Our customers draw samples from deep, narrow tubes with 1000 µl hand pipettes, and with ordinary tips the pipette's shaft touches the tube wall.
We need an extended-length 1000 µl pipette tip, used once and thrown away.

1. Quantity: 20 million a year. The maker moulds plastics in a clean room. Its largest tools have 32 cavities, and nobody may handle tips one by one.
2. Reach the bottom of a tube 80 mm deep with a 9 mm bore, with the pipette's shaft staying outside.
3. Take 1000 µl in plain sight, with room for at least 100 µl more.
4. Keep splashes and aerosol out of the pipette. Whatever does this may add no more than 20 mbar at 1 ml/s of air.
5. Draw water at 1 ml/s with no more than 60 mbar of suction in all.
6. Fit the standard pipette cone: 6.8 mm across at its end, widening by 0.07 mm per mm, seated 9 mm inside the tip. It must seal airtight after a push of 35 N or less, and accept a cone arriving 0.5 mm off centre.
7. Come off with 20 N or less from the pipette's ejector, a sleeve of 8 mm bore that travels 4 mm.
8. Hang in our racks: 8 x 12 holes of 7.9 mm at 9 mm pitch, with 100 mm free below the deck. Some users ram the pipette down with 67 N while the tip is in the rack.
9. Withstand 1 N sideways at the end, when the user touches off a drop on a vessel's wall.
10. Handle water and ethanol solutions at 4 to 80 °C. Packs are sterilised by irradiation; tips are never autoclaved or reused.
11. Weigh no more than 1.1 g, since every tip becomes waste.

The designer's answer:

**What the tube, the rack and the cone fix**

The tip must reach 80 mm into a tube, yet hang less than 100 mm below the rack's deck. I put 90 mm below the deck, which leaves 10 mm to spare both ways. Above the deck a collar 11 mm high takes the cone's 9 mm, so the cone ends 2 mm short of the shoulder. The length is 101 mm.

The rack sets the widths. The neck starts at 7.75 mm in the 7.9 mm hole, 0.075 mm clear a side. The collar is 8.75 mm at the rim, so neighbours at 9 mm pitch stand 0.25 mm apart. It narrows to 8.44 mm at the shoulder, which leaves a ledge 0.27 mm wide on the deck. A 67 N push on that ledge's 6.9 mm² gives 9.7 MPa, which polypropylene bears, as it yields at about 30 MPa.

**Getting 1000 µl into a slim barrel**

A single straight taper from the neck to the end is the simplest shape. With a 0.4 mm wall it holds only about 690 µl beyond a barrier 30 mm from the mouth. So the barrel stays wide and closes late: 7.45 mm outside at 27 mm from the mouth, 6.1 at 51, 5.3 at 78, then a steeper nose down to 1.6 at the end. Large-radius blends join the tapers. The chamber then holds about 1,170 µl.

The wall is 0.4 mm from 51 mm onward. At 0.6 mm, the stretch from 51 to 78 mm alone would lose 80 µl and leave 90 µl spare, too little. Nor can the 0.9 mm wall at the shoulder run on down the tube: from there to the nose it would weigh 0.97 g, and collar and plug would bring the tip over 1.2 g. The neck is therefore about 0.6 mm thick.

With 1 N at the end, the highest nominal bending stress is at 51 mm, where the wall has just thinned: 50 N·mm on a 6.1 by 5.3 mm tube gives 5.2 MPa. Hot liquid at 80 °C lowers the yield there to about 10 MPa. The shoulder's root stays cool, but its 0.1 mm radius raises a nominal 4.2 MPa about 2.7 times, to 11 MPa.

**Sealing on the cone without a hard push**

The seated cone is 6.8 + 9 x 0.07 = 7.43 mm across at the mouth. I set the sealing taper at 7.40 mm there, so the cone touches at 8.57 mm and stretches the collar by 0.03 mm over the last 0.43 mm. A separate soft seal would add a piece to 20 million tips, so I leave the job to the collar's own stretch, which doesn't yet do it in the largest bore or at a friction of 0.28.

The 0.03 mm stretch puts about 1,400 MPa x 0.03/7.8 = 5.4 MPa into the collar's wall. A plain taper gripping over the full 9 mm would press with roughly 2π x 5.4 MPa x 0.75 mm x 9 mm = 230 N. At a friction of 0.2 and a slope of 0.035 that needs 54 N to mount, which is too much. Instead, three rounded rings stand 0.12 mm proud inside the collar, with their crests on the sealing taper, and the wall between them clears the cone. I estimate their total grip at 105 N, still to be tested. That gives 105 x 0.235 = 25 N to mount, and about 28 N with the ramp described next.

Rings alone would hold the tip over only 4.4 mm of length. So the bore returns to the taper on a short ramp that just meets the cone's end at 9 mm. The hold is then 7.9 mm long, and 1 N at the nose puts 99.9/7.9 = 12.6 N on the cone's end. The ramp also makes the force rise steeply at full depth. A hard stop at the cone's end would limit ramming better, but a bore 0.04 mm over size first touches the cone at 9.14 mm, so a stop at 9 mm would keep it from sealing.

A lead-in opens the mouth to 8 mm, which catches a cone 0.6 mm off centre. The flat rim left outside it, 0.375 mm wide, takes the ejector's push.

**Keeping aerosol out of the pipette**

Extra air space would stop neither a splash nor fine droplets. Moulded baffles would have to come off a one-piece core, and they leave an open path. A porous plug catches droplets in its winding pores and lets air through. I choose sintered UHMW polyethylene, which repels water: 6.3 mm across, 5 mm long, with 20 µm pores. It is rated at 15 mbar for 1 ml/s. At 7 mm long it would take 21 mbar, over the limit.

The plug sits 25.5 to 30.5 mm from the mouth, 16.5 mm beyond the seated cone. Moving it 5 mm nearer the nose would cost about 140 µl and leave only 30 spare. A small conical stop meets its front chamfer. The bore squeezes it by 0.12 mm on the diameter at the stop and by 0.04 mm at its other end, and a bead 0.05 mm high lies behind it. Even 0.1 bar on its 30 mm² pushes with only 0.3 N, against an estimated 20 N of friction.

**The hole at the end**

At 1 ml/s water passes a 0.8 mm hole at 2 m/s, a velocity head of 20 mbar. The full column is about 64 mm high, or 6 mbar, and the plug takes 15. That makes 41 mbar and leaves 19 for inlet and wall losses. A 0.6 mm hole would need 63 mbar for velocity alone.

**Moulding a long tube over a core**

The body is injection moulded in clear medical polypropylene. It resists water and ethanol, serves at 80 °C and stretches enough to come off an undercut core; polystyrene is clearer but too brittle for that. In 32 cavities the year takes 625,000 shots, about 1,200 hours at 7 s each.

The outside narrows toward the nose by at least 0.5 degrees a side, so a one-piece cavity can part at the rim and no seam crosses the seal or the barrel. Two opposite gates at the rim feed the melt evenly round the core. Scars 0.1 mm proud still leave 0.05 mm between neighbours that hang centred in the rack. Off-centre ones can touch, but at 8.95 mm across the scars they still fit the 9 mm pitch. The core's end is held in the cavity, which forms the hole and keeps the thin wall even. The rings stretch about 3% as they strip off the core, the bead about 1.5%. Socket and filter seat are held to ±0.04 mm on the diameter.

The plug is bought finished, because sintering is a specialist's trade. Its two ends are alike, so it feeds either way up.

**Putting it together**

A robot takes the bodies off the cores and sets them in carriers. A plug dropped into each mouth falls freely until the bore narrows to 6.3 mm, about 24 mm down. A pin then presses it past the bead onto the stop. Plug depth and both bores are checked, and the tips are racked, wrapped and irradiated.

**Check against the brief**

1. Quantity: met, with 32 cavities and no handwork.
2. Reach: met. At 80 mm deep the tip is 7.6 mm across at the tube's rim, and its mouth stands 21 mm above it.
3. Volume: met, with 170 µl spare. The full column ends 37 mm from the mouth, in plain sight through the clear wall below the plug.
4. Protection: 15 mbar by the plug's rating, met; droplet capture is to be tested. With the bore at its upper limit the plug's rear end is no longer squeezed, and the stop end does the sealing with 0.08 mm of squeeze left. The plug's own tolerance comes off that, and has to be agreed with its maker before release.
5. Suction: to be tested; 41 mbar before inlet and wall losses.
6. Cone: missed, though the off-centre catch is met at 0.6 mm. I expect 28 N at a friction of 0.2, but about 37 N at 0.28. A bore at its limit also shifts the seating depth by 0.57 mm for the same stretch, and the largest doesn't yet touch the cone at 9 mm. Airtightness and force are still to be tested. Before release a softer seal, moulded in one with the collar, must replace the rings. It must still seal at 9 mm in the largest bore, and keep to 35 N on and 20 N off in the smallest at a friction of 0.28. It may hold the nose less firmly, which is to be tested too.
7. Ejection: missed on force, though the travel is met, as the rings let go after 0.43 mm. I expect about 18 N at a friction of 0.2, still to be tested, but 27 N at 0.28 and some 45 N after a 67 N push, both misses. The second is the price of having no hard stop. Besides the softer seal, the cone's end must get a hard stop before release. Its depth and width have to be worked out together with that seal, because on the rings a stop at 9 mm would keep a large bore from sealing. The model still has the rings and lacks both the softer seal and the hard stop.
8. Rack: fit met, with 90 mm hanging. The ledge bears 67 N; the collar's stretch under that push is to be tested.
9. Side load: strength met, at 11 MPa in the shoulder's root against a yield of 30, and 5.2 MPa in a hot barrel against 10; the hold on the cone is to be tested. On a pipette with a slimmer taper than the standard, only the cone's end grips, and the nose may be knocked about 1 mm aside.
10. Liquids and temperature: met by both materials. The polypropylene must be a grade stabilised against radiation, which isn't chosen yet. Toughness after irradiation is to be tested.
11. Mass: met at about 0.9 g.

design.py (build123d, millimetres) builds the pieces and their assembly, and ends with product, the parts list, where each made piece names the folder of its shop programs. Its other words: bodies: what moves as one, the first standing still; joins: how the copies of a body hold; order: each copy with the way it comes from, and how far; stands: false if it is held, hung or bolted down; yearly: how many are made in a year; spec: the ratings, loads, sizes and flows of such a product; tolerances: datums, sizes and fits that matter, by piece.

FILE: design.py
"""Extended-length 1000 µl filter pipette tip, standing on its mouth."""
from math import radians, tan

from build123d import *


# Collar: standard "tip 1000", with three bands at the mouth
COLLAR_D = 8.75
COLLAR_H = 11  # its shoulder, 8.44 across, rests on the rack's deck
COLLAR_DRAFT = 0.5  # degrees
BANDS = 3
BAND_H = 2.2
BAND_STEP = 0.04  # on the diameter
SHOULDER_R = 0.1  # in the shoulder's root

# Neck, barrel and nose: outside diameters, at heights above the mouth
NECK_D = 7.75  # hangs free in a standard "tip hole 1000" (7.9)
NECK_END_D, NECK_END_Z = 7.45, 27
WAIST_D, WAIST_Z = 6.1, 51
NOSE_D, NOSE_Z = 5.3, 78
END_D, LENGTH = 1.6, 101
BLEND_R = 40
WALL = 0.4  # from the waist on, 0.6 in the neck; leaves an orifice of 0.8 and a chamber of 1170 µl

# Socket: standard "tip 1000", for a pipette's "tip cone 1000"
SOCKET_D = 7.4
SOCKET_TAPER = 0.07  # on the diameter
SOCKET_DEPTH = 13
CONE_D, CONE_SEATS = 6.8, 9  # the cone's end and its seated depth
CONE_TOUCHES = (SOCKET_D - CONE_D) / SOCKET_TAPER
MOUTH_D, LEAD_IN = 8, 0.5  # catches a cone that comes 0.6 off centre

# A sealing ring inside each band: the crests lie on the socket's taper, and the wall between them clears the cone
RING_W, RING_H = 1, 0.12  # strips off the core
RAMP_END_Z, RAMP_L = CONE_SEATS + 0.1, 1  # the wall returns to the taper, centres the cone's end and brakes it

# Filter plug, pressed against a conical stop where the neck meets the barrel
PLUG_D, PLUG_H, PLUG_Z = 6.3, 5, 25.5
PLUG_CHAMFER = 0.3  # alike at both ends, so it feeds either way up
PLUG_PRESS = 0.12  # on the diameter at the stop, 0.04 at the plug's other end; the porous plug gives
SEAT_D = PLUG_D - PLUG_PRESS
STOP_Z = PLUG_Z + PLUG_H - PLUG_CHAMFER + PLUG_PRESS / 2
STOP_W = 0.1  # at 45 degrees, under the plug's chamfer
BEAD_H = 0.05  # a ring behind the plug keeps it on the stop; strips off the core

BORE_BAND = 0.04  # plus or minus, on the diameter
CELSIUS = [-20, 90]  # in brief use; the polyethylene plug is not autoclaved


def collar_r(z, steps):
    return (COLLAR_D - steps * BAND_STEP) / 2 - z * tan(radians(COLLAR_DRAFT))


def socket_r(z):
    return (SOCKET_D - SOCKET_TAPER * z) / 2


def relief_r(z):
    return socket_r(z) + RING_H


def seat_r(z):
    return SEAT_D / 2 + (socket_r(SOCKET_DEPTH) - SEAT_D / 2) * (STOP_Z - z) / (STOP_Z - SOCKET_DEPTH)


def make_tip_body():
    collar = [(COLLAR_D / 2, 0)]
    for band in range(BANDS):
        z = (band + 1) * BAND_H
        collar += [(collar_r(z, band), z), (collar_r(z, band + 1), z)]
    neck = [(collar_r(COLLAR_H, BANDS), COLLAR_H), (NECK_D / 2, COLLAR_H), (NECK_END_D / 2, NECK_END_Z)]
    barrel = [(WAIST_D / 2, WAIST_Z), (NOSE_D / 2, NOSE_Z), (END_D / 2, LENGTH)]
    socket = [(MOUTH_D / 2, 0), *[(relief_r(z), z) for z in (LEAD_IN, RAMP_END_Z - RAMP_L)],
              *[(socket_r(z), z) for z in (RAMP_END_Z, SOCKET_DEPTH)]]
    chamber = [(SEAT_D / 2, STOP_Z), (SEAT_D / 2 - STOP_W, STOP_Z + STOP_W), *[(r - WALL, z) for r, z in barrel]]
    rings = [(relief_r, (band + 0.5) * BAND_H, RING_H) for band in range(BANDS)]
    bead = (seat_r, PLUG_Z + PLUG_CHAMFER - RING_W / 2, BEAD_H)
    with BuildPart() as body:
        with BuildSketch(Plane.XZ) as section:
            Polygon(*collar, *neck, *barrel, *reversed(socket + chamber), align=None)
            # Blends between the tapers of neck, barrel and nose
            fillet([v for v in section.vertices() if round(v.Y, 1) in (NECK_END_Z, WAIST_Z, NOSE_Z)], BLEND_R)
            # Root of the shoulder
            fillet(section.vertices().sort_by_distance((NECK_D / 2, COLLAR_H))[0], SHOULDER_R)
            # Sealing rings, and the bead behind the plug
            for bore_r, z, height in (*rings, bead):
                low, high = z - RING_W / 2, z + RING_W / 2
                with BuildLine():
                    arc = ThreePointArc((bore_r(low), low), (bore_r(z) - height, z), (bore_r(high), high))
                    Polyline(arc @ 1, (bore_r(z) + WALL, z), arc @ 0)
                make_face()
        revolve(axis=Axis.Z)
    return body.part


def make_filter_plug():
    # Sintered polyethylene, a third of it open pores; drawn solid and at its size before pressing
    with BuildPart() as plug:
        Cylinder(PLUG_D / 2, PLUG_H, align=(Align.CENTER, Align.CENTER, Align.MIN))
        chamfer(plug.edges().filter_by(GeomType.CIRCLE), PLUG_CHAMFER)
    return plug.part


if __name__ == "__main__":
    assembly = Compound(children=[
        Location((0, 0, 0)) * make_tip_body(),  # Tip body-1
        Location((0, 0, PLUG_Z)) * make_filter_plug(),  # Filter plug-1
    ])

product = {
    "name": "Extended-length 1000 µl filter pipette tip",
    "yearly": 20_000_000,
    "pieces": {
        "Tip body": {"folder": "tip_body", "material": "PP medical", "finish": "clear"},
        "Filter plug": {"bought": f"porous sintered polyethylene filter frit {PLUG_D:g} x {PLUG_H}, pores 20 µm, "
                                  "1 ml/s of air at 15 mbar",
                        "material": "UHMW-PE", "finish": "white plastic", "grams": 0.1},
    },
    "bodies": {"tip": ["Tip body-1", "Filter plug-1"]},
    "joins": [["Filter plug-1", "Tip body-1", "press"]],  # pushed past the bead onto the stop
    "order": [{"put": ["Tip body-1"]}, {"put": ["Filter plug-1"], "from": [0, 0, -1], "travel": PLUG_Z + PLUG_H + 2}],
    # The core is ground to suit: socket and filter seat are held closer than the rest
    "tolerances": {"Tip body": {"datums": [[(COLLAR_D + MOUTH_D) / 4, 0, 0]], "features": [
        {"at": [socket_r(COLLAR_H), 0, COLLAR_H], "size": [-BORE_BAND, BORE_BAND]},
        {"at": [0, 0, PLUG_Z + PLUG_H / 2], "size": [-BORE_BAND, BORE_BAND]}]}},
    "stands": False,  # in use it hangs in a rack or on a pipette
    "spec": {
        "size": [COLLAR_D, COLLAR_D, LENGTH],
        "grams": 0.9,
        "mates": [["Tip body-1", "tip 1000"]],
        "wetted": ["Tip body-1"],
        "meets": ["water", "ethanol"],
        "range_c": CELSIUS,
        "celsius": CELSIUS,
        "drop_mm": 1000,
        # The cone's push is spread over the socket and borne by the rack's deck; given at one point
        "loads": [{"on": "Tip body-1", "newtons": 67, "way": [0, 0, 1], "at": [socket_r(RAMP_END_Z), 0, RAMP_END_Z]},  # hardest mounting
                  {"on": "Tip body-1", "newtons": 1, "way": [1, 0, 0], "at": [0, 0, LENGTH]}],  # nose against a vessel's wall
        # At 1 ml/s the plug's pores take 15 mbar of the air's suction, and the liquid's column and the orifice 30
        "flows": [{"of": "air", "bar": 0.045, "in": [0, 0, 1], "out": [0, 0, PLUG_Z + PLUG_H + 1]},
                  {"of": "water", "bar": 0.03, "in": [0, 0, LENGTH - 1], "out": [0, 0, WAIST_Z], "bore": END_D - 2 * WALL}],
        "acts": [
            {"act": "tip on", "mate": "tip cone 1000", "from": 0, "to": CONE_SEATS,
             "grip": "Tip body-1", "at": [COLLAR_D / 2, 0, BAND_H / 2],
             "by": ["hoop stretch of the collar and friction of its rings on the pipette's cone"],
             "curve": [[0, 0], [CONE_TOUCHES, 0], [CONE_SEATS, 28]], "source": "worked"},
            {"act": "lift", "mate": "tip hole 1000", "from": 0, "to": LENGTH - COLLAR_H,
             "grip": "Tip body-1", "at": [COLLAR_D / 2, 0, BAND_H / 2],
             "by": ["its weight"],
             "curve": [[0, 0.01], [LENGTH - COLLAR_H, 0.01]], "source": "worked"},
            # The ejector pushes the rim for 4 and the tip falls the rest of the way
            {"act": "tip eject", "mate": "tip cone 1000", "from": CONE_SEATS, "to": 0,
             "grip": "Tip body-1", "at": [(COLLAR_D + MOUTH_D) / 4, 0, 0],
             "by": ["friction of the stretched collar's rings on the pipette's cone"],
             "curve": [[CONE_SEATS, 18], [CONE_TOUCHES, 0], [0, 0]], "source": "worked"},
        ],
    },
}
